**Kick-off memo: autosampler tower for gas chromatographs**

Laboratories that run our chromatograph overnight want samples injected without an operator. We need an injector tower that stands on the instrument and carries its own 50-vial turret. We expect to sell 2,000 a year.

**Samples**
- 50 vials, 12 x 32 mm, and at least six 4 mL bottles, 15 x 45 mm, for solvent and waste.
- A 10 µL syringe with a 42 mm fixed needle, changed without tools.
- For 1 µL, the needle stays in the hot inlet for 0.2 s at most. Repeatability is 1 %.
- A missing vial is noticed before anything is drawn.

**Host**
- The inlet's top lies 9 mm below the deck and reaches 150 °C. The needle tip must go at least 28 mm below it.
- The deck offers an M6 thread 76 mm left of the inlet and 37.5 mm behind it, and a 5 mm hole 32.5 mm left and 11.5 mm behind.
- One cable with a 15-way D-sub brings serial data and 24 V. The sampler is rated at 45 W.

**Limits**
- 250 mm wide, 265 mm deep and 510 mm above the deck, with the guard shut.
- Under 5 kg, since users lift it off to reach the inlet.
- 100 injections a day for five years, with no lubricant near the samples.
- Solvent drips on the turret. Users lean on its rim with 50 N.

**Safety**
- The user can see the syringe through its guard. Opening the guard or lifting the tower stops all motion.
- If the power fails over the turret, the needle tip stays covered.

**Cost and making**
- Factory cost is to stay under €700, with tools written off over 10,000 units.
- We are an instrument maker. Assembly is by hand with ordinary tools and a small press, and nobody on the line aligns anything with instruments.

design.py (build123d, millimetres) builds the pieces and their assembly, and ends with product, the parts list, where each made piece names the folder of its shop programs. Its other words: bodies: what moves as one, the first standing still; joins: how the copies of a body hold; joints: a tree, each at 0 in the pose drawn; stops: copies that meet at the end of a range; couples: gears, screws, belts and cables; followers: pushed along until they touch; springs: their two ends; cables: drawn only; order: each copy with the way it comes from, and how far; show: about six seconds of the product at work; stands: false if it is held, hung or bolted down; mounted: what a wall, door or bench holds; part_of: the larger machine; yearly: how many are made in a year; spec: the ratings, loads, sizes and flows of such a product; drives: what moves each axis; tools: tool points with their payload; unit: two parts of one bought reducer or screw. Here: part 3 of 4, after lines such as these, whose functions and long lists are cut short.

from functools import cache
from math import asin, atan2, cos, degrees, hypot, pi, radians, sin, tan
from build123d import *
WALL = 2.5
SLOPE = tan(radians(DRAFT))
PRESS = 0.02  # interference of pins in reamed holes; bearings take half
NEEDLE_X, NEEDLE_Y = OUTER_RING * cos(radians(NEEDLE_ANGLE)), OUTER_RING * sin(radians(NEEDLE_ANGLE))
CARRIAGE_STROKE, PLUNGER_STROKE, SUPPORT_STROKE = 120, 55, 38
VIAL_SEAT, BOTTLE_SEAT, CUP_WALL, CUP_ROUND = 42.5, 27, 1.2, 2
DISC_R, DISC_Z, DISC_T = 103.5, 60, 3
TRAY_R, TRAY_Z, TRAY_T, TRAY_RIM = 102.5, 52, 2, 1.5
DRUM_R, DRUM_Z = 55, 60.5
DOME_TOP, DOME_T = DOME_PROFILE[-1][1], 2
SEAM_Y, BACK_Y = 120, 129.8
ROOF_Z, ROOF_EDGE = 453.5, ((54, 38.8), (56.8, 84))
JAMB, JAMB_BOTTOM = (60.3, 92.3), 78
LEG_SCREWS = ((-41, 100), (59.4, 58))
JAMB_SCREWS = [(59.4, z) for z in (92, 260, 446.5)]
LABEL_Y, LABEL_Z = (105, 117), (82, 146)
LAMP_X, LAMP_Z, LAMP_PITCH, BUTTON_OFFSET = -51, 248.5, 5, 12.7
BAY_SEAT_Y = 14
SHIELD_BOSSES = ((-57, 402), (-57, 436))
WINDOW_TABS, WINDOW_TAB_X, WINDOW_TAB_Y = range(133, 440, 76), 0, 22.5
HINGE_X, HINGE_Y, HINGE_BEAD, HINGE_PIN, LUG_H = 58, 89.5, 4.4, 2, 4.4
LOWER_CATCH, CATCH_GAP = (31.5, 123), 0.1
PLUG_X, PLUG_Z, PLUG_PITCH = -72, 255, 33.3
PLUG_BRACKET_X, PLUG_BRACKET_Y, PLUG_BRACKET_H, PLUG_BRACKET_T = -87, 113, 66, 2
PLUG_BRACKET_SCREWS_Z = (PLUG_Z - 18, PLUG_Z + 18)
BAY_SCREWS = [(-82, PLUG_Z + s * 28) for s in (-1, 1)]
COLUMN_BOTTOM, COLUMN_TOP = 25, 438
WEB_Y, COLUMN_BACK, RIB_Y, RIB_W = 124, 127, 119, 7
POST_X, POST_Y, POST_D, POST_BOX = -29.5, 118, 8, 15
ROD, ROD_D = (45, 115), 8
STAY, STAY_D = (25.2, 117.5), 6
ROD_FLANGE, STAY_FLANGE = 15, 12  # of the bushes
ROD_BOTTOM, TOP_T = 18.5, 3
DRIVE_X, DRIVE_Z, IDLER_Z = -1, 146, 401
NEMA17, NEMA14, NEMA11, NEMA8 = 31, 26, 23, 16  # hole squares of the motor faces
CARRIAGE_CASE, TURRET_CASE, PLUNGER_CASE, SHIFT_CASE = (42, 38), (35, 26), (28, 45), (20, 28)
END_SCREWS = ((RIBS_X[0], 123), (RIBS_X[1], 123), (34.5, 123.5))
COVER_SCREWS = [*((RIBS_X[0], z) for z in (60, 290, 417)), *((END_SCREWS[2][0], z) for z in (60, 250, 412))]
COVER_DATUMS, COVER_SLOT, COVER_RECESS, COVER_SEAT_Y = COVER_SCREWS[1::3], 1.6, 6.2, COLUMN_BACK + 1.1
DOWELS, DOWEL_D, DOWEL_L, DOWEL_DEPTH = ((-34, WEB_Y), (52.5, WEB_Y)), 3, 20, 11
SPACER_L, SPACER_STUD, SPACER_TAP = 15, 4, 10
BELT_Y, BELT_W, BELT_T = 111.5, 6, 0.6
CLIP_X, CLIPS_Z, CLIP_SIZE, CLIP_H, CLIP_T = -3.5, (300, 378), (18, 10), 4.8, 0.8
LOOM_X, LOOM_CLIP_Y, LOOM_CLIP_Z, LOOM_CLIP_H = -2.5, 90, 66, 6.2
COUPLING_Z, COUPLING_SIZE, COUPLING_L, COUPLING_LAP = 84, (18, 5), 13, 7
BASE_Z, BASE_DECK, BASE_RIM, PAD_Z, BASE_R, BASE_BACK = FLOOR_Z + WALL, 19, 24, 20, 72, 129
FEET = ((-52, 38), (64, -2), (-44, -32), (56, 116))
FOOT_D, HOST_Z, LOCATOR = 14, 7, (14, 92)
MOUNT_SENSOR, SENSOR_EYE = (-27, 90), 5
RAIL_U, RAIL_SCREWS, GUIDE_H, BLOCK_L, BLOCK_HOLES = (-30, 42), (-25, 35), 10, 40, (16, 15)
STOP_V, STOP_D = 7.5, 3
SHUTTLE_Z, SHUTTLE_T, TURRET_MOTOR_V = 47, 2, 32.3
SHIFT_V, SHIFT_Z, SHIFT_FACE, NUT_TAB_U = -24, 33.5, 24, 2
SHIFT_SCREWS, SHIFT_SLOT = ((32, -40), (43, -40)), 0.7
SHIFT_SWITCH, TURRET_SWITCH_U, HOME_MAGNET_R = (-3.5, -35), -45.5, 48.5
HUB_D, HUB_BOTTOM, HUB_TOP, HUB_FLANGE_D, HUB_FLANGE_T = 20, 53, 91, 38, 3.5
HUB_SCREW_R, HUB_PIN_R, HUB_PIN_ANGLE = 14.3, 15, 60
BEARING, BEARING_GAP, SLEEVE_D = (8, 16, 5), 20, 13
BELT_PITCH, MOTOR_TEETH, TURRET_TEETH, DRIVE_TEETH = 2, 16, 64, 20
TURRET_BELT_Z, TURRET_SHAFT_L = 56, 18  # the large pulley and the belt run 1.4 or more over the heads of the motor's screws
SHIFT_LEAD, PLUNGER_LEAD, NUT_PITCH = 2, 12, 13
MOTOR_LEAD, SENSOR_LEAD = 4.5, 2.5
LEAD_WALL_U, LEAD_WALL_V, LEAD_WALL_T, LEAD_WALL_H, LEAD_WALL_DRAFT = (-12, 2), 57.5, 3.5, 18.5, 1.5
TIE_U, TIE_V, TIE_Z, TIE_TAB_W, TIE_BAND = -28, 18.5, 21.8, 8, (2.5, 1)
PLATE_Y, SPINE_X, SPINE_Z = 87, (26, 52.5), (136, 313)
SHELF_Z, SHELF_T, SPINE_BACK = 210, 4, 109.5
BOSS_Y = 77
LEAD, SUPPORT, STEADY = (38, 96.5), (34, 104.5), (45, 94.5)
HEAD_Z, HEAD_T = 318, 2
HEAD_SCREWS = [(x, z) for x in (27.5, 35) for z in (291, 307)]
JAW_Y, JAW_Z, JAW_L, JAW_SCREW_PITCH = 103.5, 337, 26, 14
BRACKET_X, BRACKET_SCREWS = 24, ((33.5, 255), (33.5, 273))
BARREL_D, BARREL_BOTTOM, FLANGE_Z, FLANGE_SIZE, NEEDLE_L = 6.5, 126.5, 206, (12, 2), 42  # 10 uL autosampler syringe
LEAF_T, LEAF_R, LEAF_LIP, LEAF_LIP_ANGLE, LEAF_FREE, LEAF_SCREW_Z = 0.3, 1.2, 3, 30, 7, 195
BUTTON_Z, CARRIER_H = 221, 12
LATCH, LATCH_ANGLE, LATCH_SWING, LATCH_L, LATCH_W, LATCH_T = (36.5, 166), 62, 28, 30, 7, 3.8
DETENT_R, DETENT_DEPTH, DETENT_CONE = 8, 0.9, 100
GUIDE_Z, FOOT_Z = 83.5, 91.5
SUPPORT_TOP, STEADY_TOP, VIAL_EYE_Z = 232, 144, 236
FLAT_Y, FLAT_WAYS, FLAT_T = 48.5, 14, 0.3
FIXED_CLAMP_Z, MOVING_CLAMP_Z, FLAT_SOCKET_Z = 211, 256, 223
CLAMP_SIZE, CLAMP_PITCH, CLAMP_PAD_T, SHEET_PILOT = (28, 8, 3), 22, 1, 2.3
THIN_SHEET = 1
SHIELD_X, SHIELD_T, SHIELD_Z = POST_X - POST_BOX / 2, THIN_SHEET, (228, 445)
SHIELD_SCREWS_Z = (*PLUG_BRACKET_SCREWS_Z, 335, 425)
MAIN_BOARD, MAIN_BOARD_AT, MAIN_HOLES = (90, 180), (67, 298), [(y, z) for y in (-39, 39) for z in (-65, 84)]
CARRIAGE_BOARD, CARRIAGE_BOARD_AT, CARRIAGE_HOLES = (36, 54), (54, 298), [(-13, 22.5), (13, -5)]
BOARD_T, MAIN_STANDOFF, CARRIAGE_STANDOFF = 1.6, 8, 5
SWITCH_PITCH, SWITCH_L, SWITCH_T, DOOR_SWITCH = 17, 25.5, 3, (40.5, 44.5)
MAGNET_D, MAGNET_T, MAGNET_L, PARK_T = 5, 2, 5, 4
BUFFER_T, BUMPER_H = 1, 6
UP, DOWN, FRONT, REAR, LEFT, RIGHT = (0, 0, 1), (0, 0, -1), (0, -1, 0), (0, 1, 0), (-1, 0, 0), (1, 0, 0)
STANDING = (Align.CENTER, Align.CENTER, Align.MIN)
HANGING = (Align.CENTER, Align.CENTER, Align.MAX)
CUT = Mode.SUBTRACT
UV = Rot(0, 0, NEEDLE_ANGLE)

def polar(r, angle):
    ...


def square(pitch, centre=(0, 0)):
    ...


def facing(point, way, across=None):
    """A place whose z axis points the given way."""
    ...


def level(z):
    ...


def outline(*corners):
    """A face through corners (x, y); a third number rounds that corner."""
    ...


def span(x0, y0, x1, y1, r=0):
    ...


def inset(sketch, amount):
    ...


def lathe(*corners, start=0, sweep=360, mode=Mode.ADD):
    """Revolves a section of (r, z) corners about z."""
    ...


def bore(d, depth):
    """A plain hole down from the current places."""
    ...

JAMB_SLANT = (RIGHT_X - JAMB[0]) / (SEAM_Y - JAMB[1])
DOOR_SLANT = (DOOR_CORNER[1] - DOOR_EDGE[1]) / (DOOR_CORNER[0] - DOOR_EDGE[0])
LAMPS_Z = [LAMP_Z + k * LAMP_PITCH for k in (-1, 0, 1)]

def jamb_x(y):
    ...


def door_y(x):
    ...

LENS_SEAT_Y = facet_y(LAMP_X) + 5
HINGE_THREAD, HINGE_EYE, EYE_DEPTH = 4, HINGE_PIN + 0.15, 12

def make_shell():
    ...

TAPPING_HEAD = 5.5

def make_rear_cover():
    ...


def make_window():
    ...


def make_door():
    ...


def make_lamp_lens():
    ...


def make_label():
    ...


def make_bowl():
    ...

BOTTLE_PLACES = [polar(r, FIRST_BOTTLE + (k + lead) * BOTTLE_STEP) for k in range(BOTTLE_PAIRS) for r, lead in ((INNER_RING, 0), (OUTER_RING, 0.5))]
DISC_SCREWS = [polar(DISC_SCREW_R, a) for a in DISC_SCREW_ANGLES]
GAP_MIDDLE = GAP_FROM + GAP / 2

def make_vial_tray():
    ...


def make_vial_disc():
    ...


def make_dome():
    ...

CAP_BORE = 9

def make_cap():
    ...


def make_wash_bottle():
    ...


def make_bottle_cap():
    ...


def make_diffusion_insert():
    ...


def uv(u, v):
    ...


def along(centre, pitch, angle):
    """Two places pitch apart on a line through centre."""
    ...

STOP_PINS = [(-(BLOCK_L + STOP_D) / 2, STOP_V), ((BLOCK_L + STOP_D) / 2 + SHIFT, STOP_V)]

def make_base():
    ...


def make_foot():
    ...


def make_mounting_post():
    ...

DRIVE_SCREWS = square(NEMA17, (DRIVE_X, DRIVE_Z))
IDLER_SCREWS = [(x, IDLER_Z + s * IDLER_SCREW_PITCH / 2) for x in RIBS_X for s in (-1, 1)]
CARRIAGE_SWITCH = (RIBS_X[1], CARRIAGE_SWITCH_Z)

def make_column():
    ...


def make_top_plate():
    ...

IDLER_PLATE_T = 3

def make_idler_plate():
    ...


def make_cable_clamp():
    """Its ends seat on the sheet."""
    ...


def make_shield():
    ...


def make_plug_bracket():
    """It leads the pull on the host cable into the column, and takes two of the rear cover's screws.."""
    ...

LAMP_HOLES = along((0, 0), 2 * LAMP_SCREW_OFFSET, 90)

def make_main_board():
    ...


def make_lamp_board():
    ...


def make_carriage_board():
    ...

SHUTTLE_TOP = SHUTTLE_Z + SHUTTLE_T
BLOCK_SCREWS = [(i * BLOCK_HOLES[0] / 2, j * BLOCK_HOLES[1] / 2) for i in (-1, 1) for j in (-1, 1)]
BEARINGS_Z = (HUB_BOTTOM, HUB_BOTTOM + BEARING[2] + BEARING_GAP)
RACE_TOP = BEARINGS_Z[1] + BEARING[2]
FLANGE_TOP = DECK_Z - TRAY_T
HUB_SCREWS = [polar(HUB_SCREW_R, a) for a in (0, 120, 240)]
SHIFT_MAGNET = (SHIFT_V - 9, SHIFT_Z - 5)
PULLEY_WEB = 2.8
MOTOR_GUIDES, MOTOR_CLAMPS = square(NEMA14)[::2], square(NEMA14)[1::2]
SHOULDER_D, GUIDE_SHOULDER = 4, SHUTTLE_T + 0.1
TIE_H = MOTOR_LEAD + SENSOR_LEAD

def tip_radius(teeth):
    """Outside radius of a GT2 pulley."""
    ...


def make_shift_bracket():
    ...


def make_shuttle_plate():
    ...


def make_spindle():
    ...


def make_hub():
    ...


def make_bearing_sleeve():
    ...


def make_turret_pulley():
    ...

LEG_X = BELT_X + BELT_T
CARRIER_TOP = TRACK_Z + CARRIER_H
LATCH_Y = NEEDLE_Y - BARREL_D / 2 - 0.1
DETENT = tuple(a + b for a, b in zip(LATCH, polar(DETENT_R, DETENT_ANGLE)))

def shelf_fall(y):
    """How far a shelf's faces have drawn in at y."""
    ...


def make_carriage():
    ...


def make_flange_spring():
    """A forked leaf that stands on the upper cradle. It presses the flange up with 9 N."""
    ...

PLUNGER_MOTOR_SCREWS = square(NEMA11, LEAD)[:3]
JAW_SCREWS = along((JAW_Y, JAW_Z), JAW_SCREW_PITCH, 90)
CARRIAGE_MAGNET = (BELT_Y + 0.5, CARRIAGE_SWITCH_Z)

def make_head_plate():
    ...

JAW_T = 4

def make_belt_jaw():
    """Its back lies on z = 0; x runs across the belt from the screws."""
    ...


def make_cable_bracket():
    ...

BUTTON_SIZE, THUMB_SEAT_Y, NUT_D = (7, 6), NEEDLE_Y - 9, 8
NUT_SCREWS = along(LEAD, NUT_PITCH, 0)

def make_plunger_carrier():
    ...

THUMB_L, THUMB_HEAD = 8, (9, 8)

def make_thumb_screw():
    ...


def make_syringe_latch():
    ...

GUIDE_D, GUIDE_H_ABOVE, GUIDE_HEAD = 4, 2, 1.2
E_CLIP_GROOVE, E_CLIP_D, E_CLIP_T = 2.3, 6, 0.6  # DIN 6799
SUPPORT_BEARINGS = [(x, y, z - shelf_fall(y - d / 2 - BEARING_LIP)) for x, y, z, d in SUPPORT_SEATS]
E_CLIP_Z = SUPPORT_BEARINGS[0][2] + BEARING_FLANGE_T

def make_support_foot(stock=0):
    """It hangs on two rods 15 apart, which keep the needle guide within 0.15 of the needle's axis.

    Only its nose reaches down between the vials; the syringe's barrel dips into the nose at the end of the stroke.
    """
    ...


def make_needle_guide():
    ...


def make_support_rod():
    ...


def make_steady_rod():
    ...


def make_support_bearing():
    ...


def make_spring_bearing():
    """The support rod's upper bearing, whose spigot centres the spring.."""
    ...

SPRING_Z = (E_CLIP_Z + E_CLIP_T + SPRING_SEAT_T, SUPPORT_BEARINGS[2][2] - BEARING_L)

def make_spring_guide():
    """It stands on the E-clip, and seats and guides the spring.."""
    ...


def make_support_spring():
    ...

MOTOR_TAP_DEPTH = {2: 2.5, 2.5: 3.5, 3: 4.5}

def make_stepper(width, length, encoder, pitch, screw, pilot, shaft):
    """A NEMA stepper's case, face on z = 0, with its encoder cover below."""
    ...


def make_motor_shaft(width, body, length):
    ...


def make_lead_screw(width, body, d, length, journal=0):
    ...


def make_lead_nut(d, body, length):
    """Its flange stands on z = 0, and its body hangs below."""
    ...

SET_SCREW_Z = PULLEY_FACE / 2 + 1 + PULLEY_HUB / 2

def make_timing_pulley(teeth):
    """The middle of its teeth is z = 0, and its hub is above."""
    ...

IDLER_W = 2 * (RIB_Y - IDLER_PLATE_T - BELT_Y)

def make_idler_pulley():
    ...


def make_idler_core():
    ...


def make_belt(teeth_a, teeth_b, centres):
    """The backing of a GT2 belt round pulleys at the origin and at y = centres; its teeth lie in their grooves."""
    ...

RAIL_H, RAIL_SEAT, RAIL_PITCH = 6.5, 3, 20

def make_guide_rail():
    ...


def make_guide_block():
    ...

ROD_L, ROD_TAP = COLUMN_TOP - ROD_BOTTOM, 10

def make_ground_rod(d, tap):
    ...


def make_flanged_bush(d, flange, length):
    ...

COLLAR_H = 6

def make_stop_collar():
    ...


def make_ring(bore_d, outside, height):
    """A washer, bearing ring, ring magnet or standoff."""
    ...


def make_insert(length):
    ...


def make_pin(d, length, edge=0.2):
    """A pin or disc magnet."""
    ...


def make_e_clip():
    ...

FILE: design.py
@cache
def make_motor_spacer():
    with BuildPart() as spacer:
        extrude(hexagon(5.5), SPACER_L)
        lathe((0, 0), (1.5, 0), *shank(3, SPACER_STUD))
        with Locations((0, 0, SPACER_L)):
            bore(3, SPACER_TAP)
    return spacer.part


BALL_D, BALL_STROKE, DETENT_L, DETENT_SUNK = 2.5, 0.8, 9, 0.1  # M4 ball plunger, GN 615
BALL_SEATED = DETENT_DEPTH - BALL_D / 2 / sin(radians(DETENT_CONE / 2))  # the ball's centre from the latch's back
BALL_OUT = BALL_STROKE - DETENT_SUNK - BALL_D / 2 - BALL_SEATED


@cache
def make_detent_case():
    r, sunk = BALL_D / 2, BALL_D / 2 - BALL_STROKE
    mouth = (r ** 2 - sunk ** 2) ** 0.5
    with BuildPart() as case:
        lathe((0, -BALL_D), (r + 0.02, -BALL_D), (r + 0.02, -0.27), (mouth, 0), (1.6, 0), (2, -0.4), (2, -DETENT_L), (0, -DETENT_L))
        with Locations((0, 0, -DETENT_L)):
            Box(0.6, 4, 1, align=STANDING, mode=CUT)
    return case.part


@cache
def make_detent_ball():
    with BuildPart() as ball:
        Sphere(BALL_D / 2)
    return ball.part


@cache
def make_block(length, width, height):
    """A foam pad, or a plug's housing."""
    with BuildPart() as block:
        Box(length, width, height, align=STANDING)
    return block.part


@cache
def make_loom_socket():
    (length, width) = COUPLING_SIZE
    with BuildPart() as socket:
        Box(length + 2, width + 2, COUPLING_L, align=STANDING)
        Box(length - PRESS, width - PRESS, COUPLING_LAP, align=STANDING, mode=CUT)
    return socket.part


@cache
def make_hall_switch():
    with BuildPart() as switch:
        with BuildSketch():
            RectangleRounded(SWITCH_L, 11, 2)
            with Locations(*along((0, 0), SWITCH_PITCH, 0)):
                Circle(1.55, mode=CUT)
        extrude(amount=SWITCH_T)
    return switch.part


@cache
def make_photo_sensor():
    with BuildPart() as sensor:
        add(make_hall_switch())
        Cylinder(SENSOR_EYE / 2 - 0.2, 4, align=HANGING)
    return sensor.part


@cache
def make_o_ring(bore_d, cord):
    with BuildPart() as ring:
        Torus((bore_d + cord) / 2, cord / 2)
    return ring.part


@cache
def make_host_plug():
    """A DA-15 plug; its flange lies under z = 0."""
    with BuildPart() as plug:
        extrude(span(-6.25, -19.6, 6.25, 19.6, 1), -1)
        extrude(span(-5.2, -13.8, 5.2, 13.8, 2), -10)
        with Locations(*along((0, 0), PLUG_PITCH, 90)):
            Cylinder(2.6, 5, align=HANGING)
            bore(3, 5)
        shroud = outline((-4.6, -13.4, 2.4), (4.6, -11.8, 2.4), (4.6, 11.8, 2.4), (-4.6, 13.4, 2.4))
        extrude(shroud, 6)
        extrude(inset(shroud, 0.5), 6, mode=CUT)
        for x, count in ((-1.4, 8), (1.4, 7)):
            with Locations((x, 0)):
                with GridLocations(1, 2.74, 1, count):
                    Cylinder(0.5, 5, align=STANDING)
    return plug.part


@cache
def make_jack_post():
    with BuildPart() as post:
        extrude(hexagon(5), 4)
        lathe((0, 0), (1.5, 0), *shank(3, 7))
        with Locations((0, 0, 4)):
            bore(2.5, 3)
    return post.part


@cache
def make_cable_clip(h):
    """It sticks on z = 0 and opens toward +x."""
    (w, length), t = CLIP_SIZE, CLIP_T
    with BuildPart() as clip:
        with BuildSketch(Plane.XZ):
            add(outline((-w / 2, 0), (w / 2, 0), (w / 2, t), (t - w / 2, t), (t - w / 2, h - t), (w / 2 - t, h - t), (w / 2 - t, t + 0.4), (w / 2, t + 0.4), (w / 2, h, 0.6), (-w / 2, h, 0.6)))
        extrude(amount=length / 2, both=True)
    return clip.part


@cache
def make_cable_tie():
    """It is drawn tight round the shuttle plate's tab and two leads, one on the other."""
    (width, t), back = TIE_BAND, -SHUTTLE_T
    bundle = outline((back, 0), (MOTOR_LEAD, 0, 2), (MOTOR_LEAD, 3, 2), (2, TIE_H, 1.2), (back, TIE_H))
    with BuildPart() as tie:
        with BuildSketch(Plane.YZ):
            add(bundle)
            offset(amount=t)
            add(bundle, mode=CUT)
        extrude(amount=width / 2, both=True)
        with Locations(facing((0, back - t / 2, TIE_H / 2), FRONT)):
            Box(4.5, 4.5, 3.5, align=STANDING)
    return tie.part


SYRINGE_BORE = 0.485  # 10 uL in 54 mm


@cache
def make_syringe_barrel():
    r, top, (flange, t) = BARREL_D / 2, FLANGE_Z - BARREL_BOTTOM, FLANGE_SIZE
    with BuildPart() as barrel:
        lathe((0, -NEEDLE_L), (0.15, -NEEDLE_L), (0.315, 1 - NEEDLE_L), (0.315, 0), (r - 1, 0), (r, 1), (r, top), (flange / 2, top), (flange / 2, top + t),
              (SYRINGE_BORE / 2, top + t), (SYRINGE_BORE / 2, 8), (0, 8))
    return barrel.part


@cache
def make_syringe_plunger():
    (d, h), base = BUTTON_SIZE, BUTTON_Z - BUTTON_SIZE[1] / 2 - BARREL_BOTTOM
    with BuildPart() as plunger:
        lathe((0, 8), (SYRINGE_BORE / 2 - 0.01, 8), (SYRINGE_BORE / 2 - 0.01, base), (d / 2, base), (d / 2, base + h), (0, base + h))
    return plunger.part


def hexagon(across):
    return outline(*[polar(across / 2 / cos(pi / 6), 60 * k) for k in range(6)])


def key_socket(z, across, depth):
    extrude(level(z) * hexagon(across), -depth, mode=CUT)


def cross_recess(z, head, depth):
    for turn in (0, 90):
        with Locations(Pos(0, 0, z) * Rot(0, 0, turn)):
            Box(0.5 * head, 0.12 * head, depth, align=HANGING, mode=CUT)


def shank(d, length):
    return (d / 2, -length + 0.12 * d), (0.38 * d, -length), (0, -length)


def pointed(d, length):
    return (d / 2, 0.8 * d - length), (0.1 * d, -length), (0, -length)


@cache
def make_cap_screw(d, length):
    head, key = {2: (3.8, 1.5), 2.5: (4.5, 2), 3: (5.5, 2.5), 4: (7, 3)}[d]
    with BuildPart() as screw:
        lathe((0, d), (0.45 * head, d), (head / 2, 0.9 * d), (head / 2, 0), (d / 2, 0), *shank(d, length))
        key_socket(d, key, 0.55 * d)
    return screw.part


@cache
def make_button_screw(d, length):
    head, h, key = {3: (5.7, 1.65, 2), 4: (7.6, 2.2, 2.5)}[d]
    with BuildPart() as screw:
        lathe((0, h), (0.22 * head, h), (0.45 * head, 0.4 * h), (head / 2, 0.15 * h), (head / 2, 0), (d / 2, 0), *shank(d, length))
        key_socket(h, key, 0.6 * h)
    return screw.part


@cache
def make_countersunk_screw(d, length):
    with BuildPart() as screw:
        lathe((0, 0), (1.12 * d, 0), (d / 2, -0.62 * d), *shank(d, length))
        key_socket(0, d / 2 + 0.5, 0.44 * d)
    return screw.part


@cache
def make_pan_screw(d, length):
    head, h = 1.9 * d, 0.83 * d
    with BuildPart() as screw:
        lathe((0, h), (0.3 * head, h), (head / 2, 0.5 * h), (head / 2, 0), (d / 2, 0), *pointed(d, length))
        cross_recess(h, head, 0.5 * h)
    return screw.part


@cache
def make_flush_screw(d, length):
    with BuildPart() as screw:
        lathe((0, 0), (TAPPING_HEAD / 2, 0), (d / 2, (d - TAPPING_HEAD) / 2), *pointed(d, length))
        cross_recess(0, TAPPING_HEAD, 1.1)
    return screw.part


@cache
def make_hinge_screw():
    r = HINGE_PIN / 2
    with BuildPart() as screw:
        lathe((0, 0), (HINGE_THREAD / 2, 0), (HINGE_THREAD / 2, -LUG_H), (r, -LUG_H), *shank(HINGE_PIN, 15))
        key_socket(0, 2, 2)
    return screw.part


@cache
def make_nut(d, insert=0):
    across, h = {3: (5.5, 2.4), 4: (7, 3.2)}[d]
    with BuildPart() as nut:
        extrude(hexagon(across), h)
        if insert:
            with Locations((0, 0, h)):
                Cone(0.47 * across, 0.4 * across, insert, align=STANDING)
        Hole(d / 2)
    return nut.part


@cache
def make_set_screw(length):
    with BuildPart() as screw:
        lathe((0, 0), (1.5, 0), *shank(3, length))
        key_socket(0, 1.5, 1.5)
    return screw.part


FRICTION_RING = (4, 1.5)
LATCH_SHOULDER = LATCH_T + 0.8 * FRICTION_RING[1]

@cache
def make_shoulder_screw(shoulder, thread_l, head):
    r = SHOULDER_D / 2 - 0.01
    with BuildPart() as screw:
        lathe((0, head), (3.2, head), (3.5, head - 0.3), (3.5, 0), (r, 0), (r, -shoulder), (1.5, -shoulder), *shank(3, shoulder + thread_l))
        key_socket(head, 2, 1.8)
    return screw.part


# ---------------------------------------------------------------- assembly

SHIFT_MOTOR = UV * facing((SHIFT_FACE, SHIFT_V, SHIFT_Z), LEFT)
SHIFT_NUT = UV * facing((NUT_TAB_U, SHIFT_V, SHIFT_Z), LEFT, UP)
TURRET_MOTOR = UV * Pos(0, TURRET_MOTOR_V, SHUTTLE_Z)
TURRET_PINION = UV * Pos(0, TURRET_MOTOR_V, TURRET_BELT_Z)
CARRIAGE_MOTOR = facing((DRIVE_X, RIB_Y - SPACER_L, DRIVE_Z), REAR)
DRIVE_PULLEY = facing((DRIVE_X, BELT_Y, DRIVE_Z), REAR)
IDLER = facing((DRIVE_X, BELT_Y, IDLER_Z), FRONT)
PLUNGER_MOTOR = facing((*LEAD, HEAD_Z + HEAD_T), DOWN)
MOUNT_SEAT = Pos(*MOUNT_SENSOR, PAD_Z) * Rot(0, 0, 90)
SWITCHES = [
    UV * Pos(*SHIFT_SWITCH, PAD_Z) * Rot(0, 0, 90),
    facing((CARRIAGE_SWITCH[0], RIB_Y, CARRIAGE_SWITCH[1]), FRONT, UP),
    facing((*DOOR_SWITCH, COLUMN_TOP), DOWN),
    UV * Pos(TURRET_SWITCH_U, 0, SHUTTLE_TOP) * Rot(0, 0, 90),
]
SWITCH_HOLES = [place * Pos(x, y, SWITCH_T) for place in (MOUNT_SEAT, *SWITCHES) for x, y in along((0, 0), SWITCH_PITCH, 0)]
VIAL_SENSOR = facing((SPINE_X[0] + shelf_fall(SUPPORT[1]), SUPPORT[1], VIAL_EYE_Z), (-1, SLOPE, 0), UP)
VIAL_SENSOR_SEATS = [VIAL_SENSOR * Pos(x, y) for x, y in along((0, 0), SWITCH_PITCH, 0)]
DOOR_CATCH, DOOR_MAGNET, LOWER_MAGNET = (facing((x, door_y(x) + WALL, z), (-DOOR_SLANT, 1, 0), UP)
                                         for x, z in ((DOOR_SWITCH[0], COLUMN_TOP + TOP_T / 2), (DOOR_SWITCH[0], COLUMN_TOP - 7.5), LOWER_CATCH))
# Each magnet gives its switch about 14 mT or more at home; the switches need 6. The door's two catches let go at 5 N on its tab
MAGNETS = [Pos(*polar(HOME_MAGNET_R, GAP_MIDDLE + 180), DRUM_Z - TRAY_T - 3), DOOR_CATCH, LOWER_MAGNET, LOWER_MAGNET * Pos(0, 0, MAGNET_T + CATCH_GAP)]
SWITCH_MAGNETS = [UV * facing((NUT_TAB_U + SHUTTLE_T, *SHIFT_MAGNET), LEFT), facing((LEG_X, *CARRIAGE_MAGNET), RIGHT), DOOR_MAGNET]
LEAN = tan(radians(LEAD_WALL_DRAFT))
LOOM_CLIPS = [Pos(LOOM_X, LOOM_CLIP_Y, BASE_DECK - CLIP_T), facing((LOOM_X, WEB_Y, LOOM_CLIP_Z), FRONT),
              UV * facing((sum(LEAD_WALL_U) / 2, LEAD_WALL_V + LEAN * LEAD_WALL_H / 2, BASE_DECK + LEAD_WALL_H / 2), (0, -1, LEAN), (0, LEAN, 1))]
COUPLING = Pos(LOOM_X, WEB_Y - COUPLING_SIZE[1] / 2 - 1, COUPLING_Z)
CLAMPS = [facing((SHIELD_X, FLAT_Y, FIXED_CLAMP_Z), RIGHT), facing((BRACKET_X, FLAT_Y, MOVING_CLAMP_Z), LEFT)]
PARK_Z = HEAD_Z + HEAD_T + BUFFER_T
BUMPER_Z = HEAD_Z - 1 - CARRIAGE_STROKE - BUMPER_H  # it meets the stay bush's flange, and takes an overrun at full speed in 2.3 mm
COLLAR_TURN = -30
COLLARS = [Pos(*STAY, z) * Rot(0, 0, COLLAR_TURN) for z in (PARK_Z + PARK_T, BUMPER_Z - COLLAR_H)]
MAIN = facing((SHIELD_X - MAIN_STANDOFF, *MAIN_BOARD_AT), LEFT, FRONT)
LAMPS = facing((LAMP_X, BAY_SEAT_Y + BOARD_T, LAMP_Z), FRONT)
RIDER = facing((BRACKET_X + CARRIAGE_STANDOFF, *CARRIAGE_BOARD_AT), RIGHT)
LATCH_SEAT = facing((LATCH[0], LATCH_Y, LATCH[1]), FRONT)
DETENT_SEAT = facing((DETENT[0], LATCH_Y, DETENT[1]), FRONT)
SYRINGE = Pos(NEEDLE_X, NEEDLE_Y, BARREL_BOTTOM)
PLUG = facing((PLUG_X, COLUMN_BACK - PLUG_BRACKET_T, PLUG_Z), REAR)
BOTTLES = [Pos(x, y, BOTTLE_SEAT) for x, y in BOTTLE_PLACES[:4]]
LABEL_MIDDLE = sum(LABEL_Y) / 2


def set_screw_of(pulley, length):
    return pulley * facing((2 + length, 0, SET_SCREW_Z), RIGHT)


if __name__ == "__main__":
    m3x6, tapping, short_tapping = make_button_screw(3, 6), make_pan_screw(2.9, 9.5), make_pan_screw(2.9, 6.5)
    assembly = Compound(children=[
        Pos() * make_base(),  # Base-1
        Pos(*LOCATOR, HOST_Z - 3) * make_pin(5, 16, 0.5),  # Locating pin-1
        *[UV * Pos(u, v, BASE_Z + 0.5) * make_pin(STOP_D, 12, 0.3) for u, v in STOP_PINS],  # Stop pin
        *[Pos(x, y, BASE_Z + 0.5) * make_pin(DOWEL_D, DOWEL_L, 0.3) for x, y in DOWELS],  # Column dowel
        Pos() * make_bowl(),  # Bowl-1
        *[Pos(x, y, HOST_Z) * make_foot() for x, y in FEET],  # Foot
        *[facing((x, y, HOST_Z + 0.32), DOWN) * make_countersunk_screw(4, 12) for x, y in FEET],  # Foot screw
        Pos(POST_X, POST_Y, HOST_Z) * make_mounting_post(),  # Mounting post-1
        UV * Pos(0, 0, PAD_Z) * make_guide_rail(),  # Guide rail-1
        *[UV * Pos(u, 0, PAD_Z + RAIL_SEAT) * make_cap_screw(3, 8) for u in RAIL_SCREWS],  # Rail screw
        UV * make_shift_bracket(),  # Shift bracket-1
        *[UV * Pos(u, v, PAD_Z + THIN_SHEET) * m3x6 for u, v in SHIFT_SCREWS],  # Shift bracket screw
        SHIFT_MOTOR * make_stepper(*SHIFT_CASE, 0, NEMA8, 2, 15, 3.5),  # Shift motor-1
        SHIFT_MOTOR * make_lead_screw(*SHIFT_CASE, 3.5, 27),  # Shift lead screw-1
        *[SHIFT_MOTOR * Pos(x, y, THIN_SHEET) * make_cap_screw(2, 3) for x, y in square(NEMA8)],  # Shift motor screw
        MOUNT_SEAT * make_photo_sensor(),  # Mount sensor-1
        *[place * make_hall_switch() for place in SWITCHES],  # Hall switch
        *[place * m3x6 for place in SWITCH_HOLES[:-2]],  # Switch screw
        *[place * make_button_screw(3, 10) for place in SWITCH_HOLES[-2:]],  # Turret switch screw
        *[place * facing((0, 0, -SWITCH_T - SHUTTLE_T), DOWN) * make_nut(3, 1.6) for place in SWITCH_HOLES[-2:]],  # Turret switch nut
        *[place * make_pin(MAGNET_D, MAGNET_T) for place in MAGNETS],  # Magnet
        *[place * make_pin(MAGNET_D, MAGNET_L) for place in SWITCH_MAGNETS],  # Switch magnet
        *[facing((CLIP_X, WEB_Y, z), FRONT) * make_cable_clip(CLIP_H) for z in CLIPS_Z],  # Cable clip
        *[place * make_cable_clip(LOOM_CLIP_H) for place in LOOM_CLIPS],  # Loom clip
        COUPLING * make_loom_socket(),  # Loom socket-1
        COUPLING * Pos(0, 0, COUPLING_LAP - COUPLING_L) * make_block(*COUPLING_SIZE, COUPLING_L),  # Loom plug-1
        UV * Pos(0, 0, PAD_Z) * make_guide_block(),  # Guide block-1
        UV * make_spindle(),  # Spindle-1
        UV * make_shuttle_plate(),  # Shuttle plate-1
        *[UV * Pos(u, v, SHUTTLE_TOP) * make_cap_screw(3, 22) for u, v in BLOCK_SCREWS],  # Shuttle screw
        UV * Pos(TIE_U, TIE_V, TIE_Z) * make_cable_tie(),  # Cable tie-1
        SHIFT_NUT * make_lead_nut(3.5, 6, 4),  # Shift nut-1
        *[SHIFT_NUT * Pos(x, y, 2) * make_cap_screw(2, 4) for x, y in along((0, 0), NUT_PITCH, 0)],  # Shift nut screw
        TURRET_MOTOR * make_stepper(*TURRET_CASE, 5, NEMA14, 3, 22, 5),  # Turret motor-1
        TURRET_MOTOR * make_motor_shaft(*TURRET_CASE, TURRET_SHAFT_L),  # Turret motor shaft-1
        *[TURRET_MOTOR * Pos(x, y, SHUTTLE_T) * m3x6 for x, y in MOTOR_CLAMPS],  # Turret motor screw
        *[TURRET_MOTOR * Pos(x, y, GUIDE_SHOULDER) * make_shoulder_screw(GUIDE_SHOULDER, 4, 2) for x, y in MOTOR_GUIDES],  # Motor guide screw
        TURRET_PINION * make_timing_pulley(MOTOR_TEETH),  # Turret pinion-1
        set_screw_of(TURRET_PINION, 4) * make_set_screw(4),  # Pinion set screw-1
        UV * Pos(0, 0, TURRET_BELT_Z) * make_belt(TURRET_TEETH, MOTOR_TEETH, TURRET_MOTOR_V),  # Turret belt-1
        *[Pos(0, 0, z) * make_ring(BEARING[0], 10.6, BEARING[2]) for z in BEARINGS_Z],  # Bearing inner ring
        *[Pos(0, 0, z) * make_ring(11, *BEARING[1:]) for z in BEARINGS_Z],  # Bearing outer ring
        Pos(0, 0, HUB_BOTTOM + BEARING[2]) * make_bearing_sleeve(),  # Bearing sleeve-1
        Pos(0, 0, RACE_TOP) * make_ring(4.3, 9, 0.8),  # Spindle washer-1
        Pos(0, 0, RACE_TOP + 0.8) * make_button_screw(4, 8),  # Spindle screw-1
        Pos() * make_hub(),  # Hub-1
        Pos(*polar(HUB_PIN_R, HUB_PIN_ANGLE), FLANGE_TOP - HUB_FLANGE_T) * make_pin(3, 6, 0.3),  # Hub pin-1
        Pos() * make_turret_pulley(),  # Turret pulley-1
        *[facing((x, y, FLANGE_TOP - HUB_FLANGE_T - PULLEY_WEB), DOWN) * m3x6 for x, y in HUB_SCREWS],  # Pulley screw
        Pos() * make_vial_tray(),  # Vial tray-1
        Pos() * make_vial_disc(),  # Vial disc-1
        *[Pos(x, y, DISC_Z) * make_pan_screw(2.2, 9.5) for x, y in DISC_SCREWS],  # Disc screw
        Pos() * make_dome(),  # Dome-1
        Pos(0, 0, DOME_TOP) * make_cap(),  # Cap-1
        *[place * make_wash_bottle() for place in BOTTLES],  # Wash bottle
        *[place * make_bottle_cap() for place in BOTTLES],  # Bottle cap
        *[place * make_diffusion_insert() for place in BOTTLES],  # Diffusion insert
        Pos() * make_column(),  # Column-1
        *[facing((x, y, BASE_Z), DOWN) * make_cap_screw(4, 20) for x, y in END_SCREWS],  # Column screw
        Pos() * make_top_plate(),  # Top plate-1
        *[Pos(x, y, COLUMN_TOP + TOP_T) * make_cap_screw(4, 12) for x, y in (*END_SCREWS, ROD)],  # Top screw
        Pos(*STAY, COLUMN_TOP + TOP_T) * make_cap_screw(3, 10),  # Stay screw-1
        Pos(*ROD, ROD_BOTTOM) * make_ground_rod(ROD_D, 4),  # Guide rod-1
        Pos(*STAY, ROD_BOTTOM) * make_ground_rod(STAY_D, 3),  # Stay rod-1
        *[place * make_stop_collar() for place in COLLARS],  # Stop collar
        Pos(*STAY, PARK_Z) * make_ring(STAY_D + 0.2, 12, PARK_T),  # Park magnet-1
        Pos(*STAY, PARK_Z - BUFFER_T) * make_ring(STAY_D + 2.4, 12, BUFFER_T),  # Top buffer-1
        Pos(*STAY, BUMPER_Z) * make_ring(STAY_D, 10, BUMPER_H),  # Bumper-1
        *[place * facing((0, -STAY_D, COLLAR_H / 2), FRONT) * make_set_screw(3) for place in COLLARS],  # Collar set screw
        CARRIAGE_MOTOR * make_stepper(*CARRIAGE_CASE, 6, NEMA17, 3, 22, 5),  # Carriage motor-1
        CARRIAGE_MOTOR * make_motor_shaft(*CARRIAGE_CASE, SPACER_L + 3),  # Carriage motor shaft-1
        *[CARRIAGE_MOTOR * Pos(x, y) * make_motor_spacer() for x, y in square(NEMA17)],  # Motor spacer
        *[facing((x, COLUMN_BACK, z), REAR) * make_countersunk_screw(3, 16) for x, z in DRIVE_SCREWS],  # Carriage motor screw
        DRIVE_PULLEY * make_timing_pulley(DRIVE_TEETH),  # Drive pulley-1
        set_screw_of(DRIVE_PULLEY, 5) * make_set_screw(5),  # Drive set screw-1
        facing((DRIVE_X, RIB_Y, IDLER_Z), FRONT) * make_idler_plate(),  # Idler plate-1
        *[facing((x, RIB_Y - IDLER_PLATE_T, z), FRONT) * make_cap_screw(3, 8) for x, z in IDLER_SCREWS],  # Idler plate screw
        IDLER * make_idler_core(),  # Idler core-1
        IDLER * make_idler_pulley(),  # Idler pulley-1
        IDLER * Pos(0, 0, IDLER_W / 2) * make_cap_screw(4, 16),  # Idler screw-1
        facing((DRIVE_X, RIB_Y, IDLER_Z), REAR) * make_nut(4),  # Idler nut-1
        facing((DRIVE_X, BELT_Y, DRIVE_Z), FRONT) * make_belt(DRIVE_TEETH, DRIVE_TEETH, IDLER_Z - DRIVE_Z),  # Carriage belt-1
        Pos() * make_carriage(),  # Carriage-1
        Pos() * make_head_plate(),  # Head plate-1
        *[facing((x, BOSS_Y - HEAD_T, z), FRONT) * tapping for x, z in HEAD_SCREWS],  # Head screw
        facing((*ROD, HEAD_Z), DOWN) * make_flanged_bush(ROD_D, ROD_FLANGE, 3),  # Guide bush-1
        Pos(*ROD, SHELF_Z + SHELF_T - shelf_fall(ROD[1] - ROD_FLANGE / 2)) * make_flanged_bush(ROD_D, ROD_FLANGE, 3),  # Guide bush-2
        facing((*STAY, HEAD_Z), DOWN) * make_flanged_bush(STAY_D, STAY_FLANGE, 3),  # Stay bush-1
        facing((LEG_X - JAW_T, JAW_Y, JAW_Z), RIGHT) * make_belt_jaw(),  # Belt jaw-1
        *[facing((LEG_X - JAW_T, y, z), LEFT) * make_button_screw(3, 12) for y, z in JAW_SCREWS],  # Jaw screw
        *[facing((LEG_X + HEAD_T, y, z), RIGHT) * make_nut(3, 1.6) for y, z in JAW_SCREWS],  # Jaw nut
        PLUNGER_MOTOR * make_stepper(*PLUNGER_CASE, 9, NEMA11, 2.5, 22, 5),  # Plunger motor-1
        PLUNGER_MOTOR * make_lead_screw(*PLUNGER_CASE, 5, HEAD_Z + HEAD_T - SHELF_Z - SHELF_T - 1, 4.5),  # Plunger lead screw-1
        *[facing((x, y, HEAD_Z), DOWN) * make_cap_screw(2.5, 5) for x, y in PLUNGER_MOTOR_SCREWS],  # Plunger motor screw
        Pos() * make_plunger_carrier(),  # Plunger carrier-1
        Pos(*LEAD, CARRIER_TOP) * make_lead_nut(5, NUT_D, 10),  # Plunger nut-1
        *[Pos(x, y, CARRIER_TOP + 2) * make_pan_screw(2.2, 9.5) for x, y in NUT_SCREWS],  # Plunger nut screw
        facing((NEEDLE_X, THUMB_SEAT_Y, BUTTON_Z), FRONT) * make_insert(4),  # Carrier insert-1
        facing((NEEDLE_X, NEEDLE_Y - BUTTON_SIZE[0] / 2 - THUMB_L, BUTTON_Z), FRONT) * make_thumb_screw(),  # Thumb screw-1
        Pos() * make_flange_spring(),  # Flange spring-1
        facing((NEEDLE_X, PLATE_Y - LEAF_T, LEAF_SCREW_Z), FRONT) * short_tapping,  # Flange spring screw-1
        SYRINGE * make_syringe_barrel(),  # Syringe barrel-1
        SYRINGE * make_syringe_plunger(),  # Syringe plunger-1
        LATCH_SEAT * make_insert(6),  # Latch insert-1
        LATCH_SEAT * Rot(0, 0, LATCH_ANGLE) * make_syringe_latch(),  # Syringe latch-1
        LATCH_SEAT * Pos(0, 0, (LATCH_T + LATCH_SHOULDER) / 2) * make_o_ring(*FRICTION_RING),  # Friction ring-1
        LATCH_SEAT * Pos(0, 0, LATCH_SHOULDER) * make_shoulder_screw(LATCH_SHOULDER, 5, 3),  # Latch screw-1
        DETENT_SEAT * Pos(0, 0, -DETENT_SUNK) * make_detent_case(),  # Detent case-1
        DETENT_SEAT * Pos(0, 0, BALL_SEATED) * make_detent_ball(),  # Detent ball-1
        *[Pos(place) * make_support_bearing() for place in SUPPORT_BEARINGS[:2]],  # Support bearing
        Pos(SUPPORT_BEARINGS[2]) * make_spring_bearing(),  # Spring bearing-1
        Pos(*SUPPORT, FOOT_Z) * make_support_rod(),  # Support rod-1
        Pos(*STEADY, FOOT_Z) * make_steady_rod(),  # Steady rod-1
        Pos(*SUPPORT, E_CLIP_Z) * Rot(0, 0, -90) * make_e_clip(),  # Support clip-1
        Pos(*SUPPORT, E_CLIP_Z + E_CLIP_T) * make_spring_guide(),  # Spring guide-1
        Pos(*SUPPORT, SPRING_Z[0]) * make_support_spring(),  # Support spring-1
        Pos(0, 0, FOOT_Z) * make_support_foot(),  # Support foot-1
        Pos(NEEDLE_X, NEEDLE_Y, GUIDE_Z + GUIDE_HEAD) * make_needle_guide(),  # Needle guide-1
        VIAL_SENSOR * make_photo_sensor(),  # Vial sensor-1
        *[place * Pos(0, 0, SWITCH_T) * make_button_screw(3, 8) for place in VIAL_SENSOR_SEATS],  # Vial sensor screw
        *[place * facing((0, 0, 2 * shelf_fall(SUPPORT[1] - 2) - WALL), DOWN) * make_nut(3) for place in VIAL_SENSOR_SEATS],  # Vial sensor nut
        Pos() * make_cable_bracket(),  # Cable bracket-1
        *[facing((x, BOSS_Y - THIN_SHEET, z), FRONT) * tapping for x, z in BRACKET_SCREWS],  # Cable bracket screw
        RIDER * make_carriage_board(),  # Carriage board-1
        *[RIDER * Pos(x, y, -CARRIAGE_STANDOFF) * make_ring(3, 4.2, CARRIAGE_STANDOFF) for x, y in CARRIAGE_HOLES],  # Carriage standoff
        *[RIDER * Pos(x, y, BOARD_T) * m3x6 for x, y in CARRIAGE_HOLES],  # Carriage board screw
        Pos() * make_shield(),  # Shield-1
        *[facing((SHIELD_X - SHIELD_T, POST_Y, z), LEFT) * make_button_screw(3, 4) for z in SHIELD_SCREWS_Z[2:]],  # Shield screw
        Pos() * make_plug_bracket(),  # Plug bracket-1
        *[facing((SHIELD_X - SHIELD_T - PLUG_BRACKET_T, POST_Y, z), LEFT) * make_button_screw(3, 8) for z in PLUG_BRACKET_SCREWS_Z],  # Plug bracket screw
        *[place * make_cable_clamp() for place in CLAMPS],  # Cable clamp
        *[place * Pos(0, 0, FLAT_T) * make_block(FLAT_WAYS + 1, CLAMP_SIZE[1] - 1, CLAMP_PAD_T) for place in CLAMPS],  # Clamp pad
        *[place * Pos(x, y, CLAMP_SIZE[2]) * short_tapping for place in CLAMPS for x, y in along((0, 0), CLAMP_PITCH, 0)],  # Clamp screw
        MAIN * make_main_board(),  # Main board-1
        *[MAIN * Pos(x, y, -MAIN_STANDOFF) * make_ring(3, 4.2, MAIN_STANDOFF) for x, y in MAIN_HOLES],  # Main standoff
        *[MAIN * Pos(x, y, BOARD_T) * m3x6 for x, y in MAIN_HOLES],  # Main board screw
        Pos() * make_shell(),  # Shell-1
        *[facing((x, BAY_SEAT_Y + SHIELD_T, z), REAR) * tapping for x, z in SHIELD_BOSSES],  # Shell screw
        *[facing((LAMP_X, LENS_SEAT_Y, z), FRONT) * make_lamp_lens() for z in LAMPS_Z],  # Lamp lens
        LAMPS * make_lamp_board(),  # Lamp board-1
        *[LAMPS * facing((x, y, 0), DOWN) * tapping for x, y in LAMP_HOLES],  # Lamp board screw
        Pos() * make_window(),  # Window-1
        *[facing((WINDOW_TAB_X, WINDOW_TAB_Y + WALL, z), REAR) * tapping for z in WINDOW_TABS],  # Window screw
        Pos() * make_door(),  # Door-1
        *[facing((HINGE_X, HINGE_Y, z), way) * make_hinge_screw() for z, way in ((JAMB_BOTTOM + 0.2, DOWN), (ROOF_Z - 0.4, UP))],  # Hinge screw
        facing((jamb_x(LABEL_MIDDLE) - 0.3, LABEL_MIDDLE, sum(LABEL_Z) / 2), (1, -JAMB_SLANT, 0), (JAMB_SLANT, 1, 0)) * make_label(),  # Rating label-1
        Pos() * make_rear_cover(),  # Rear cover-1
        *[facing((x, COVER_SEAT_Y, z), REAR) * m3x6 for x, z in (*COVER_SCREWS, *BAY_SCREWS)],  # Cover screw
        *[facing((x, BACK_Y, z), REAR) * make_flush_screw(2.9, 19) for x, z in (*LEG_SCREWS, *JAMB_SCREWS)],  # Leg screw
        PLUG * make_host_plug(),  # Host plug-1
        *[PLUG * Pos(x, y, PLUG_BRACKET_T) * make_jack_post() for x, y in along((0, 0), PLUG_PITCH, 90)],  # Jack post
    ])


# ---------------------------------------------------------------- product

WHITE, GREY, SMOKED, BLACK = "#e4e3dc plastic", "#3d4048 plastic", "#17181c plastic", "black plastic"
COVER_RESIN, TURRET_RESIN, NYLON, STEEL, ALLOY = "PC-ABS V0", "PBT-GF30", "PA6-GF30", "steel DC01", "aluminium 6061-T6"
U, V = (*uv(1, 0), 0), (*uv(0, 1), 0)
NOT_U = tuple(-a for a in U)


def copies(name, first, last=None):
    """copies("Foot", 3) is Foot-1 to Foot-3; copies("Foot", 2, 3) is Foot-2 and Foot-3."""
    return [f"{name}-{k}" for k in (range(first, last + 1) if last else range(1, first + 1))]


def ones(*names):
    return [f"{name}-1" for name in names]


def thread(d, start, end, male=False, pitch=None):
    return {"male": male, "d": d, "pitch": pitch or {2: 0.4, 2.5: 0.45, 3: 0.5, 4: 0.7, 6: 1}[d], "from": list(start), "to": list(end)}


def made(name, material, finish, **more):
    return {name: {"folder": name.lower().replace(" ", "_"), "material": material, "finish": finish, **more}}


def standard(size, *names):
    return {name: {"bought": size} for name in names}


def unit(title, **parts):
    """parts: piece name = (material, finish, grams, threads)."""
    return {name.replace("_", " "): {"bought": title, "material": material, "finish": finish, "grams": grams, **({"threads": threads[0]} if threads else {})}
            for name, (material, finish, grams, *threads) in parts.items()}


def motor_case(grams, pitch, d):
    return "steel", "blackened steel", grams, [thread(d, (x, y, 0), (x, y, -MOTOR_TAP_DEPTH[d])) for x, y in square(pitch)]


def pulley(teeth, grams):
    return "aluminium", "aluminium", grams, [thread(3, (tip_radius(teeth) + 1.7, 0, SET_SCREW_Z), (2, 0, SET_SCREW_Z))]


def ground_rod(grams, tap):
    return "stainless steel", "chrome", grams, [thread(tap, (0, 0, ROD_L), (0, 0, ROD_L - ROD_TAP))]


def shoulder_screw(grams, shoulder, length):
    return "stainless steel", "stainless steel", grams, [thread(3, (0, 0, -shoulder), (0, 0, -shoulder - length), True)]


def put(names, way=None, travel=30, **more):
    return {"put": [names] if isinstance(names, str) else names, **({"from": list(way), "travel": travel} if way else {}), **more}


def group(name, *steps):
    return {"group": name, "steps": list(steps)}


def scaled(way, k):
    return [k * a for a in way]


# Machine screws in the shuttle, turret and carriage and all set screws have a locking patch
pieces = {
    **made("Shell", COVER_RESIN, WHITE), **made("Rear cover", COVER_RESIN, WHITE), **made("Bowl", "PBT-GF30 V0", GREY),
    **made("Door", "PC", SMOKED), **made("Window", "PC", SMOKED), **made("Lamp lens", "PC", "#2a2c30 plastic"),
    **made("Vial tray", TURRET_RESIN, GREY), **made("Vial disc", TURRET_RESIN, GREY), **made("Dome", TURRET_RESIN, GREY),
    **made("Cap", "acetal (POM)", GREY, threads=[thread(HUB_D, (0, 0, 0), (0, 0, CAP_BORE - 2), pitch=1)]),
    **made("Base", "aluminium A380", "black paint"), **made("Column", "aluminium 6063-T6", "black anodised"),
    **made("Foot", "acetal (POM)", BLACK), **made("Mounting post", "stainless steel 420", "stainless steel"),
    **made("Top plate", STEEL, "zinc steel"), **made("Idler plate", STEEL, "zinc steel"), **made("Head plate", STEEL, "zinc steel"),
    **made("Shuttle plate", STEEL, "zinc steel"), **made("Shift bracket", STEEL, "zinc steel"),
    **made("Cable bracket", STEEL, "zinc steel"), **made("Plug bracket", STEEL, "zinc steel"), **made("Shield", "galvanised steel DX51D", "zinc steel"),
    **made("Spindle", ALLOY, "aluminium"), **made("Bearing sleeve", ALLOY, "aluminium"),
    **made("Hub", ALLOY, "aluminium", threads=[thread(HUB_D, (0, 0, HUB_TOP), (0, 0, DOME_TOP - 2), True, 1)]),
    **made("Turret pulley", NYLON, BLACK), **made("Carriage", NYLON, BLACK), **made("Belt jaw", NYLON, BLACK),
    **made("Plunger carrier", NYLON, BLACK), **made("Syringe latch", NYLON, BLACK), **made("Support foot", NYLON, BLACK), **made("Cable clamp", NYLON, BLACK),
    **made("Thumb screw", "stainless steel 303", "stainless steel", threads=[thread(3, (0, 0, -1.5), (0, 0, -THUMB_L), True)]),
    **made("Support rod", "stainless steel 303", "stainless steel"), **made("Steady rod", "stainless steel 303", "stainless steel"),
    **made("Flange spring", "stainless spring steel 301", "stainless steel", flexible=True),
    **made("Support bearing", "brass C360", "brass"), **made("Needle guide", "PTFE", "white plastic"), **made("Support spring", "stainless steel 304", "stainless steel"),
    **made("Spring bearing", "brass C360", "brass"), **made("Spring guide", "acetal (POM)", BLACK),
    **made("Main board", "FR4", "green"), **made("Lamp board", "FR4", "green"), **made("Carriage board", "FR4", "green"),

    **unit("NEMA 17 stepper motor 38 mm, 2 A, 1.8 mH, 0.36 N m, with 1000-line encoder", Carriage_motor=motor_case(245, NEMA17, 3), Carriage_motor_shaft=("steel", "steel", 55)),
    **unit("NEMA 14 stepper motor 26 mm, 0.8 A, 0.14 N m, with 1000-line encoder", Turret_motor=motor_case(115, NEMA14, 3), Turret_motor_shaft=("steel", "steel", 26)),
    **unit("NEMA 11 stepper motor 45 mm, 1.6 A, 1.2 mH, 0.1 N m, with encoder, lead screw 5 mm with 12 mm lead, and anti-backlash nut", Plunger_motor=motor_case(150, NEMA11, 2.5),
           Plunger_lead_screw=("stainless steel", "stainless steel", 46), Plunger_nut=("acetal (POM)", "white plastic", 1)),
    **unit("NEMA 8 stepper motor 28 mm, 0.5 A, 0.018 N m, with lead screw Tr3.5x2 and nut", Shift_motor=motor_case(52, NEMA8, 2),
           Shift_lead_screw=("stainless steel", "stainless steel", 11), Shift_nut=("acetal (POM)", "white plastic", 0.5)),
    **unit("miniature linear ball guide MGN9H, rail 72 mm", Guide_rail=("steel", "steel", 27),
           Guide_block=("steel", "steel", 26, [thread(3, (u, v, GUIDE_H), (u, v, GUIDE_H - 3.8)) for u, v in BLOCK_SCREWS])),
    **unit("GT2 timing pulley, 16 teeth, bore 5", Turret_pinion=pulley(MOTOR_TEETH, 3)),
    **unit("GT2 timing pulley, 20 teeth, bore 5", Drive_pulley=pulley(DRIVE_TEETH, 4.5)),
    **unit("GT2 idler pulley with ball bearings, 20 teeth, bore 4", Idler_pulley=("aluminium", "aluminium", 3), Idler_core=("steel", "steel", 2)),
    **unit("timing belt 152-2GT-6", Turret_belt=("rubber", "black rubber", 1.3)),
    **unit("open timing belt 2GT-6, cut to 550", Carriage_belt=("rubber", "black rubber", 4.5)),
    **unit("ground stainless linear shaft 8 h6, one end tapped M4", Guide_rod=ground_rod(164, 4)),
    **unit("ground stainless linear shaft 6 h6, one end tapped M3", Stay_rod=ground_rod(92, 3)),
    **unit("dry polymer flanged plain bearing GFM-0810-03", Guide_bush=("PA6", "#55575a plastic", 0.3)),
    **unit("dry polymer flanged plain bearing 6 x 8 x 3", Stay_bush=("PA6", "#55575a plastic", 0.3)),
    **unit("shaft collar 6 x 12 x 6, tapped M3", Stop_collar=("steel", "blackened steel", 4, [thread(3, (0, -6, COLLAR_H / 2), (0, -STAY_D / 2, COLLAR_H / 2))])),
    **unit("flange-mount Hall switch 55100-3H, 6 mT, 5 V 6 mA, three-wire", Hall_switch=("PA6", BLACK, 1.5)),
    **unit("flange-mount reflective photo sensor, 5 V 15 mA, three-wire", Mount_sensor=("PA6", BLACK, 1.5)),
    **unit("flange-mount reflective photo sensor, range 3 mm, 5 V 15 mA, three-wire", Vial_sensor=("PA6", BLACK, 1.5)),
    **unit("keyed 16-way in-line connector DF11, 2 A a contact, pin housing with adhesive foot", Loom_socket=("PA6", BLACK, 1.5)),
    **unit("keyed 16-way in-line connector DF11, 2 A a contact, socket housing", Loom_plug=("PA6", BLACK, 1.2)),
    **unit("D-sub plug DA-15 with M3 rivet nuts, 5 A a contact", Host_plug=("steel", "zinc steel", 9, [thread(3, (x, y, 0), (x, y, -5)) for x, y in along((0, 0), PLUG_PITCH, 90)])),
    **unit("autosampler syringe 10 uL, fixed needle 0.63 x 42", Syringe_barrel=("glass", "clear", 7), Syringe_plunger=("stainless steel", "stainless steel", 1.5)),
    **unit("shoulder screw 4 x 5, M3", Latch_screw=shoulder_screw(1.4, LATCH_SHOULDER, 5)),
    **unit("low-head shoulder screw 4 x 2.1, M3", Motor_guide_screw=shoulder_screw(1, GUIDE_SHOULDER, 4)),
    **unit("spring ball plunger GN 615 M4 x 9, 8.5 to 14 N, with locking patch", Detent_ball=("stainless steel", "stainless steel", 0.06),
           Detent_case=("stainless steel", "stainless steel", 0.6, [thread(4, (0, 0, 0), (0, 0, -DETENT_L), True)])),
    **unit("hexagon standoff M3 x 15, male and female", Motor_spacer=("steel", "zinc steel", 2.7, [thread(3, (0, 0, 0), (0, 0, -SPACER_STUD), True),
                                                                                                 thread(3, (0, 0, SPACER_L), (0, 0, SPACER_L - SPACER_TAP))])),
    **unit("extended-point set screw M4 x 15, point 2 x 10.6, with locking patch", Hinge_screw=("stainless steel", "stainless steel", 0.5, [thread(HINGE_THREAD, (0, 0, 0), (0, 0, -LUG_H), True)])),
    **unit("countersunk tapping screw ISO 7050 2.9 x 19", Leg_screw=("steel", "zinc steel", 0.7, [thread(2.9, (0, 0, -1.3), (0, 0, -19), True, -1.1)])),
    **unit("D-sub jack post M3, hexagon 5 x 4", Jack_post=("brass", "nickel", 0.8, [thread(3, (0, 0, 0), (0, 0, -7), True)])),
    **unit("self-adhesive rubber washer 12 x 8.4 x 1", Top_buffer=("rubber NBR", "black rubber", 0.1)),
    **unit("rubber buffer sleeve 10 x 6 x 6, 70 Shore A", Bumper=("rubber NBR", "black rubber", 0.4)),
    **unit("self-adhesive foam pad 15 x 7 x 1.5", Clamp_pad=("foam", "black rubber", 0.03)),
    **unit("ring magnet N42 12 x 6.2 x 4", Park_magnet=("steel", "nickel", 2.5)),
    **unit("self-adhesive cable clip 18 x 10", Cable_clip=("PA6", BLACK, 0.4)),
    **unit("self-adhesive cable clip 18 x 10, for leads to 4.6", Loom_clip=("PA6", BLACK, 0.5)),
    **unit("cable tie 100 x 2.5", Cable_tie=("PA6", BLACK, 0.1)),
    **unit("self-adhesive polyester rating label", Rating_label=("PET", "#d8d8d4 plastic", 0.1)),
    **{name: {**part, "prop": True} for name, part in unit("4 mL wash bottle with diffusion cap", Wash_bottle=("glass", "clear", 5), Bottle_cap=("PP", BLACK, 0.8),
                                                           Diffusion_insert=("PP", "#c9c9c4 plastic", 0.2)).items()},
    **standard("BEARING 688", "Bearing inner ring", "Bearing outer ring"), **standard("MAGNET 5x2", "Magnet"), **standard("MAGNET 5x5", "Switch magnet"),
    **standard("ISO2338 5x16", "Locating pin"), **standard("ISO2338 3x12", "Stop pin"), **standard("ISO2338 3x6", "Hub pin"), **standard("ISO2338 3x20", "Column dowel"),
    **standard("ISO7380 M3x8", "Vial sensor screw", "Plug bracket screw"), **standard("ISO4032 M3", "Vial sensor nut"), **standard("DIN6799 2.3", "Support clip"),
    **standard("ISO7380 M3x6", "Shift bracket screw", "Switch screw", "Turret motor screw", "Pulley screw", "Carriage board screw", "Main board screw", "Cover screw"),
    **standard("ISO7380 M3x10", "Turret switch screw"), **standard("ISO7380 M3x12", "Jaw screw"), **standard("ISO10511 M3", "Turret switch nut", "Jaw nut"), **standard("ISO4032 M4", "Idler nut"),
    **standard("ISO7380 M3x4", "Shield screw"), **standard("ISO7380 M4x8", "Spindle screw"), **standard("ISO7089 M4", "Spindle washer"), **standard("ORING 4x1.5", "Friction ring"),
    **standard("ISO4762 M2x3", "Shift motor screw"), **standard("ISO4762 M2x4", "Shift nut screw"), **standard("ISO4762 M2.5x5", "Plunger motor screw"),
    **standard("ISO4762 M3x8", "Rail screw", "Idler plate screw"), **standard("ISO4762 M3x10", "Stay screw"), **standard("ISO4762 M3x22", "Shuttle screw"),
    **standard("ISO4762 M4x12", "Top screw"), **standard("ISO4762 M4x16", "Idler screw"), **standard("ISO4762 M4x20", "Column screw"),
    **standard("ISO10642 M4x12", "Foot screw"), **standard("ISO10642 M3x16", "Carriage motor screw"),
    **standard("ISO4026 M3x3", "Collar set screw"), **standard("ISO4026 M3x4", "Pinion set screw"), **standard("ISO4026 M3x5", "Drive set screw"),
    **standard("TAPPING 2.9x9.5", "Head screw", "Cable bracket screw", "Shell screw", "Lamp board screw", "Window screw"),
    **standard("TAPPING 2.9x6.5", "Flange spring screw", "Clamp screw"), **standard("TAPPING 2.2x9.5", "Disc screw", "Plunger nut screw"),
    **standard("INSERT M3x4", "Carrier insert"), **standard("INSERT M3x6", "Latch insert"),
    **standard("STANDOFF M3x5", "Carriage standoff"), **standard("STANDOFF M3x8", "Main standoff"),
}

bodies = {
    "frame": ["Base-1"],
    "shift rotor": ["Shift lead screw-1"],
    "shuttle": [*ones("Guide block", "Spindle", "Shuttle plate", "Shift nut", "Turret motor", "Turret belt", "Bearing sleeve", "Spindle washer", "Spindle screw", "Switch magnet"), "Hall switch-4",
                "Cable tie-1", *copies("Turret switch screw", 2), *copies("Turret switch nut", 2), *copies("Shuttle screw", 4), *copies("Shift nut screw", 2), *copies("Turret motor screw", 2),
                *copies("Motor guide screw", 2), *copies("Bearing inner ring", 2)],
    "turret rotor": ones("Turret motor shaft", "Turret pinion", "Pinion set screw"),
    "turret": [*ones("Hub", "Hub pin", "Turret pulley", "Vial tray", "Vial disc", "Dome", "Cap", "Magnet"), *copies("Bearing outer ring", 2),
               *copies("Pulley screw", 3), *copies("Disc screw", 5), *copies("Wash bottle", 4), *copies("Bottle cap", 4), *copies("Diffusion insert", 4)],
    "carriage rotor": ones("Carriage motor shaft", "Drive pulley", "Drive set screw"),
    "idler": ["Idler pulley-1"],
    "carriage": [*ones("Carriage", "Head plate", "Stay bush", "Belt jaw", "Plunger motor", "Syringe barrel", "Latch insert", "Friction ring", "Latch screw", "Detent case",
                       "Support spring", "Flange spring", "Flange spring screw", "Vial sensor", "Cable bracket", "Carriage board"), "Switch magnet-2", "Cable clamp-2", "Clamp pad-2",
                 *copies("Clamp screw", 3, 4), *copies("Support bearing", 2), "Spring bearing-1", *copies("Vial sensor screw", 2), *copies("Vial sensor nut", 2), *copies("Jaw nut", 2), *copies("Head screw", 4),
                 *copies("Guide bush", 2), *copies("Jaw screw", 2), *copies("Plunger motor screw", 3), *copies("Cable bracket screw", 2), *copies("Carriage standoff", 2),
                 *copies("Carriage board screw", 2)],
    "plunger rotor": ["Plunger lead screw-1"],
    "plunger": [*ones("Plunger carrier", "Plunger nut", "Carrier insert", "Thumb screw", "Syringe plunger"), *copies("Plunger nut screw", 2)],
    "needle support": ones("Support rod", "Steady rod", "Support clip", "Spring guide", "Support foot", "Needle guide"),
    "latch": ["Syringe latch-1"],
    "detent": ["Detent ball-1"],
    "door": ["Door-1", *copies("Magnet", 2, 3), "Switch magnet-3"],
}

joins = [
    *[[pin, "Base-1", "press"] for pin in ("Locating pin-1", *copies("Stop pin", 2), *copies("Column dowel", 2))],
    ["Base-1", "Mounting post-1", "rests"],
    ["Hub pin-1", "Hub-1", "press"], *[[ring, "Hub-1", "press"] for ring in copies("Bearing outer ring", 2)],
    *[[magnet, holder, "glue"] for magnet, holder in zip(copies("Magnet", 4) + copies("Switch magnet", 3), ones("Vial tray", "Door", "Door", "Shell", "Shuttle plate", "Head plate", "Door"))],
    *[[clip, "Base-1", "glue"] for clip in ("Loom clip-1", "Loom clip-3")], *[[piece, "Column-1", "glue"] for piece in ("Loom clip-2", "Loom socket-1", *copies("Cable clip", 2))],
    ["Loom plug-1", "Loom socket-1", "press"], ["Cable tie-1", "Shuttle plate-1", "tie"],
    *[[pad, clamp, "glue"] for pad, clamp in zip(copies("Clamp pad", 2), copies("Cable clamp", 2))],
    ["Park magnet-1", "Stop collar-1", "magnet"], ["Top buffer-1", "Park magnet-1", "glue"], ["Bumper-1", "Stay rod-1", "press"],
    *[[bottle, "Vial tray-1", "rests"] for bottle in copies("Wash bottle", 4)],
    ["Guide bush-1", "Head plate-1", "press"], ["Stay bush-1", "Head plate-1", "press"],
    ["Guide bush-2", "Carriage-1", "press"],  # pressed in wet with adhesive, since nylon creeps
    *[[bearing, "Carriage-1", "press"] for bearing in (*copies("Support bearing", 2), "Spring bearing-1")],
    *[[piece, "Support foot-1", "press"] for piece in ones("Support rod", "Steady rod", "Needle guide")],
    ["Latch insert-1", "Carriage-1", "press"], ["Carrier insert-1", "Plunger carrier-1", "press"],  # knurled inserts, melted in
    *[[standoff, "Cable bracket-1", "press"] for standoff in copies("Carriage standoff", 2)],
    *[[standoff, "Shield-1", "press"] for standoff in copies("Main standoff", 4)],
    *[[piece, "Shell-1", "glue"] for piece in ("Rating label-1", *copies("Lamp lens", 3))],
]
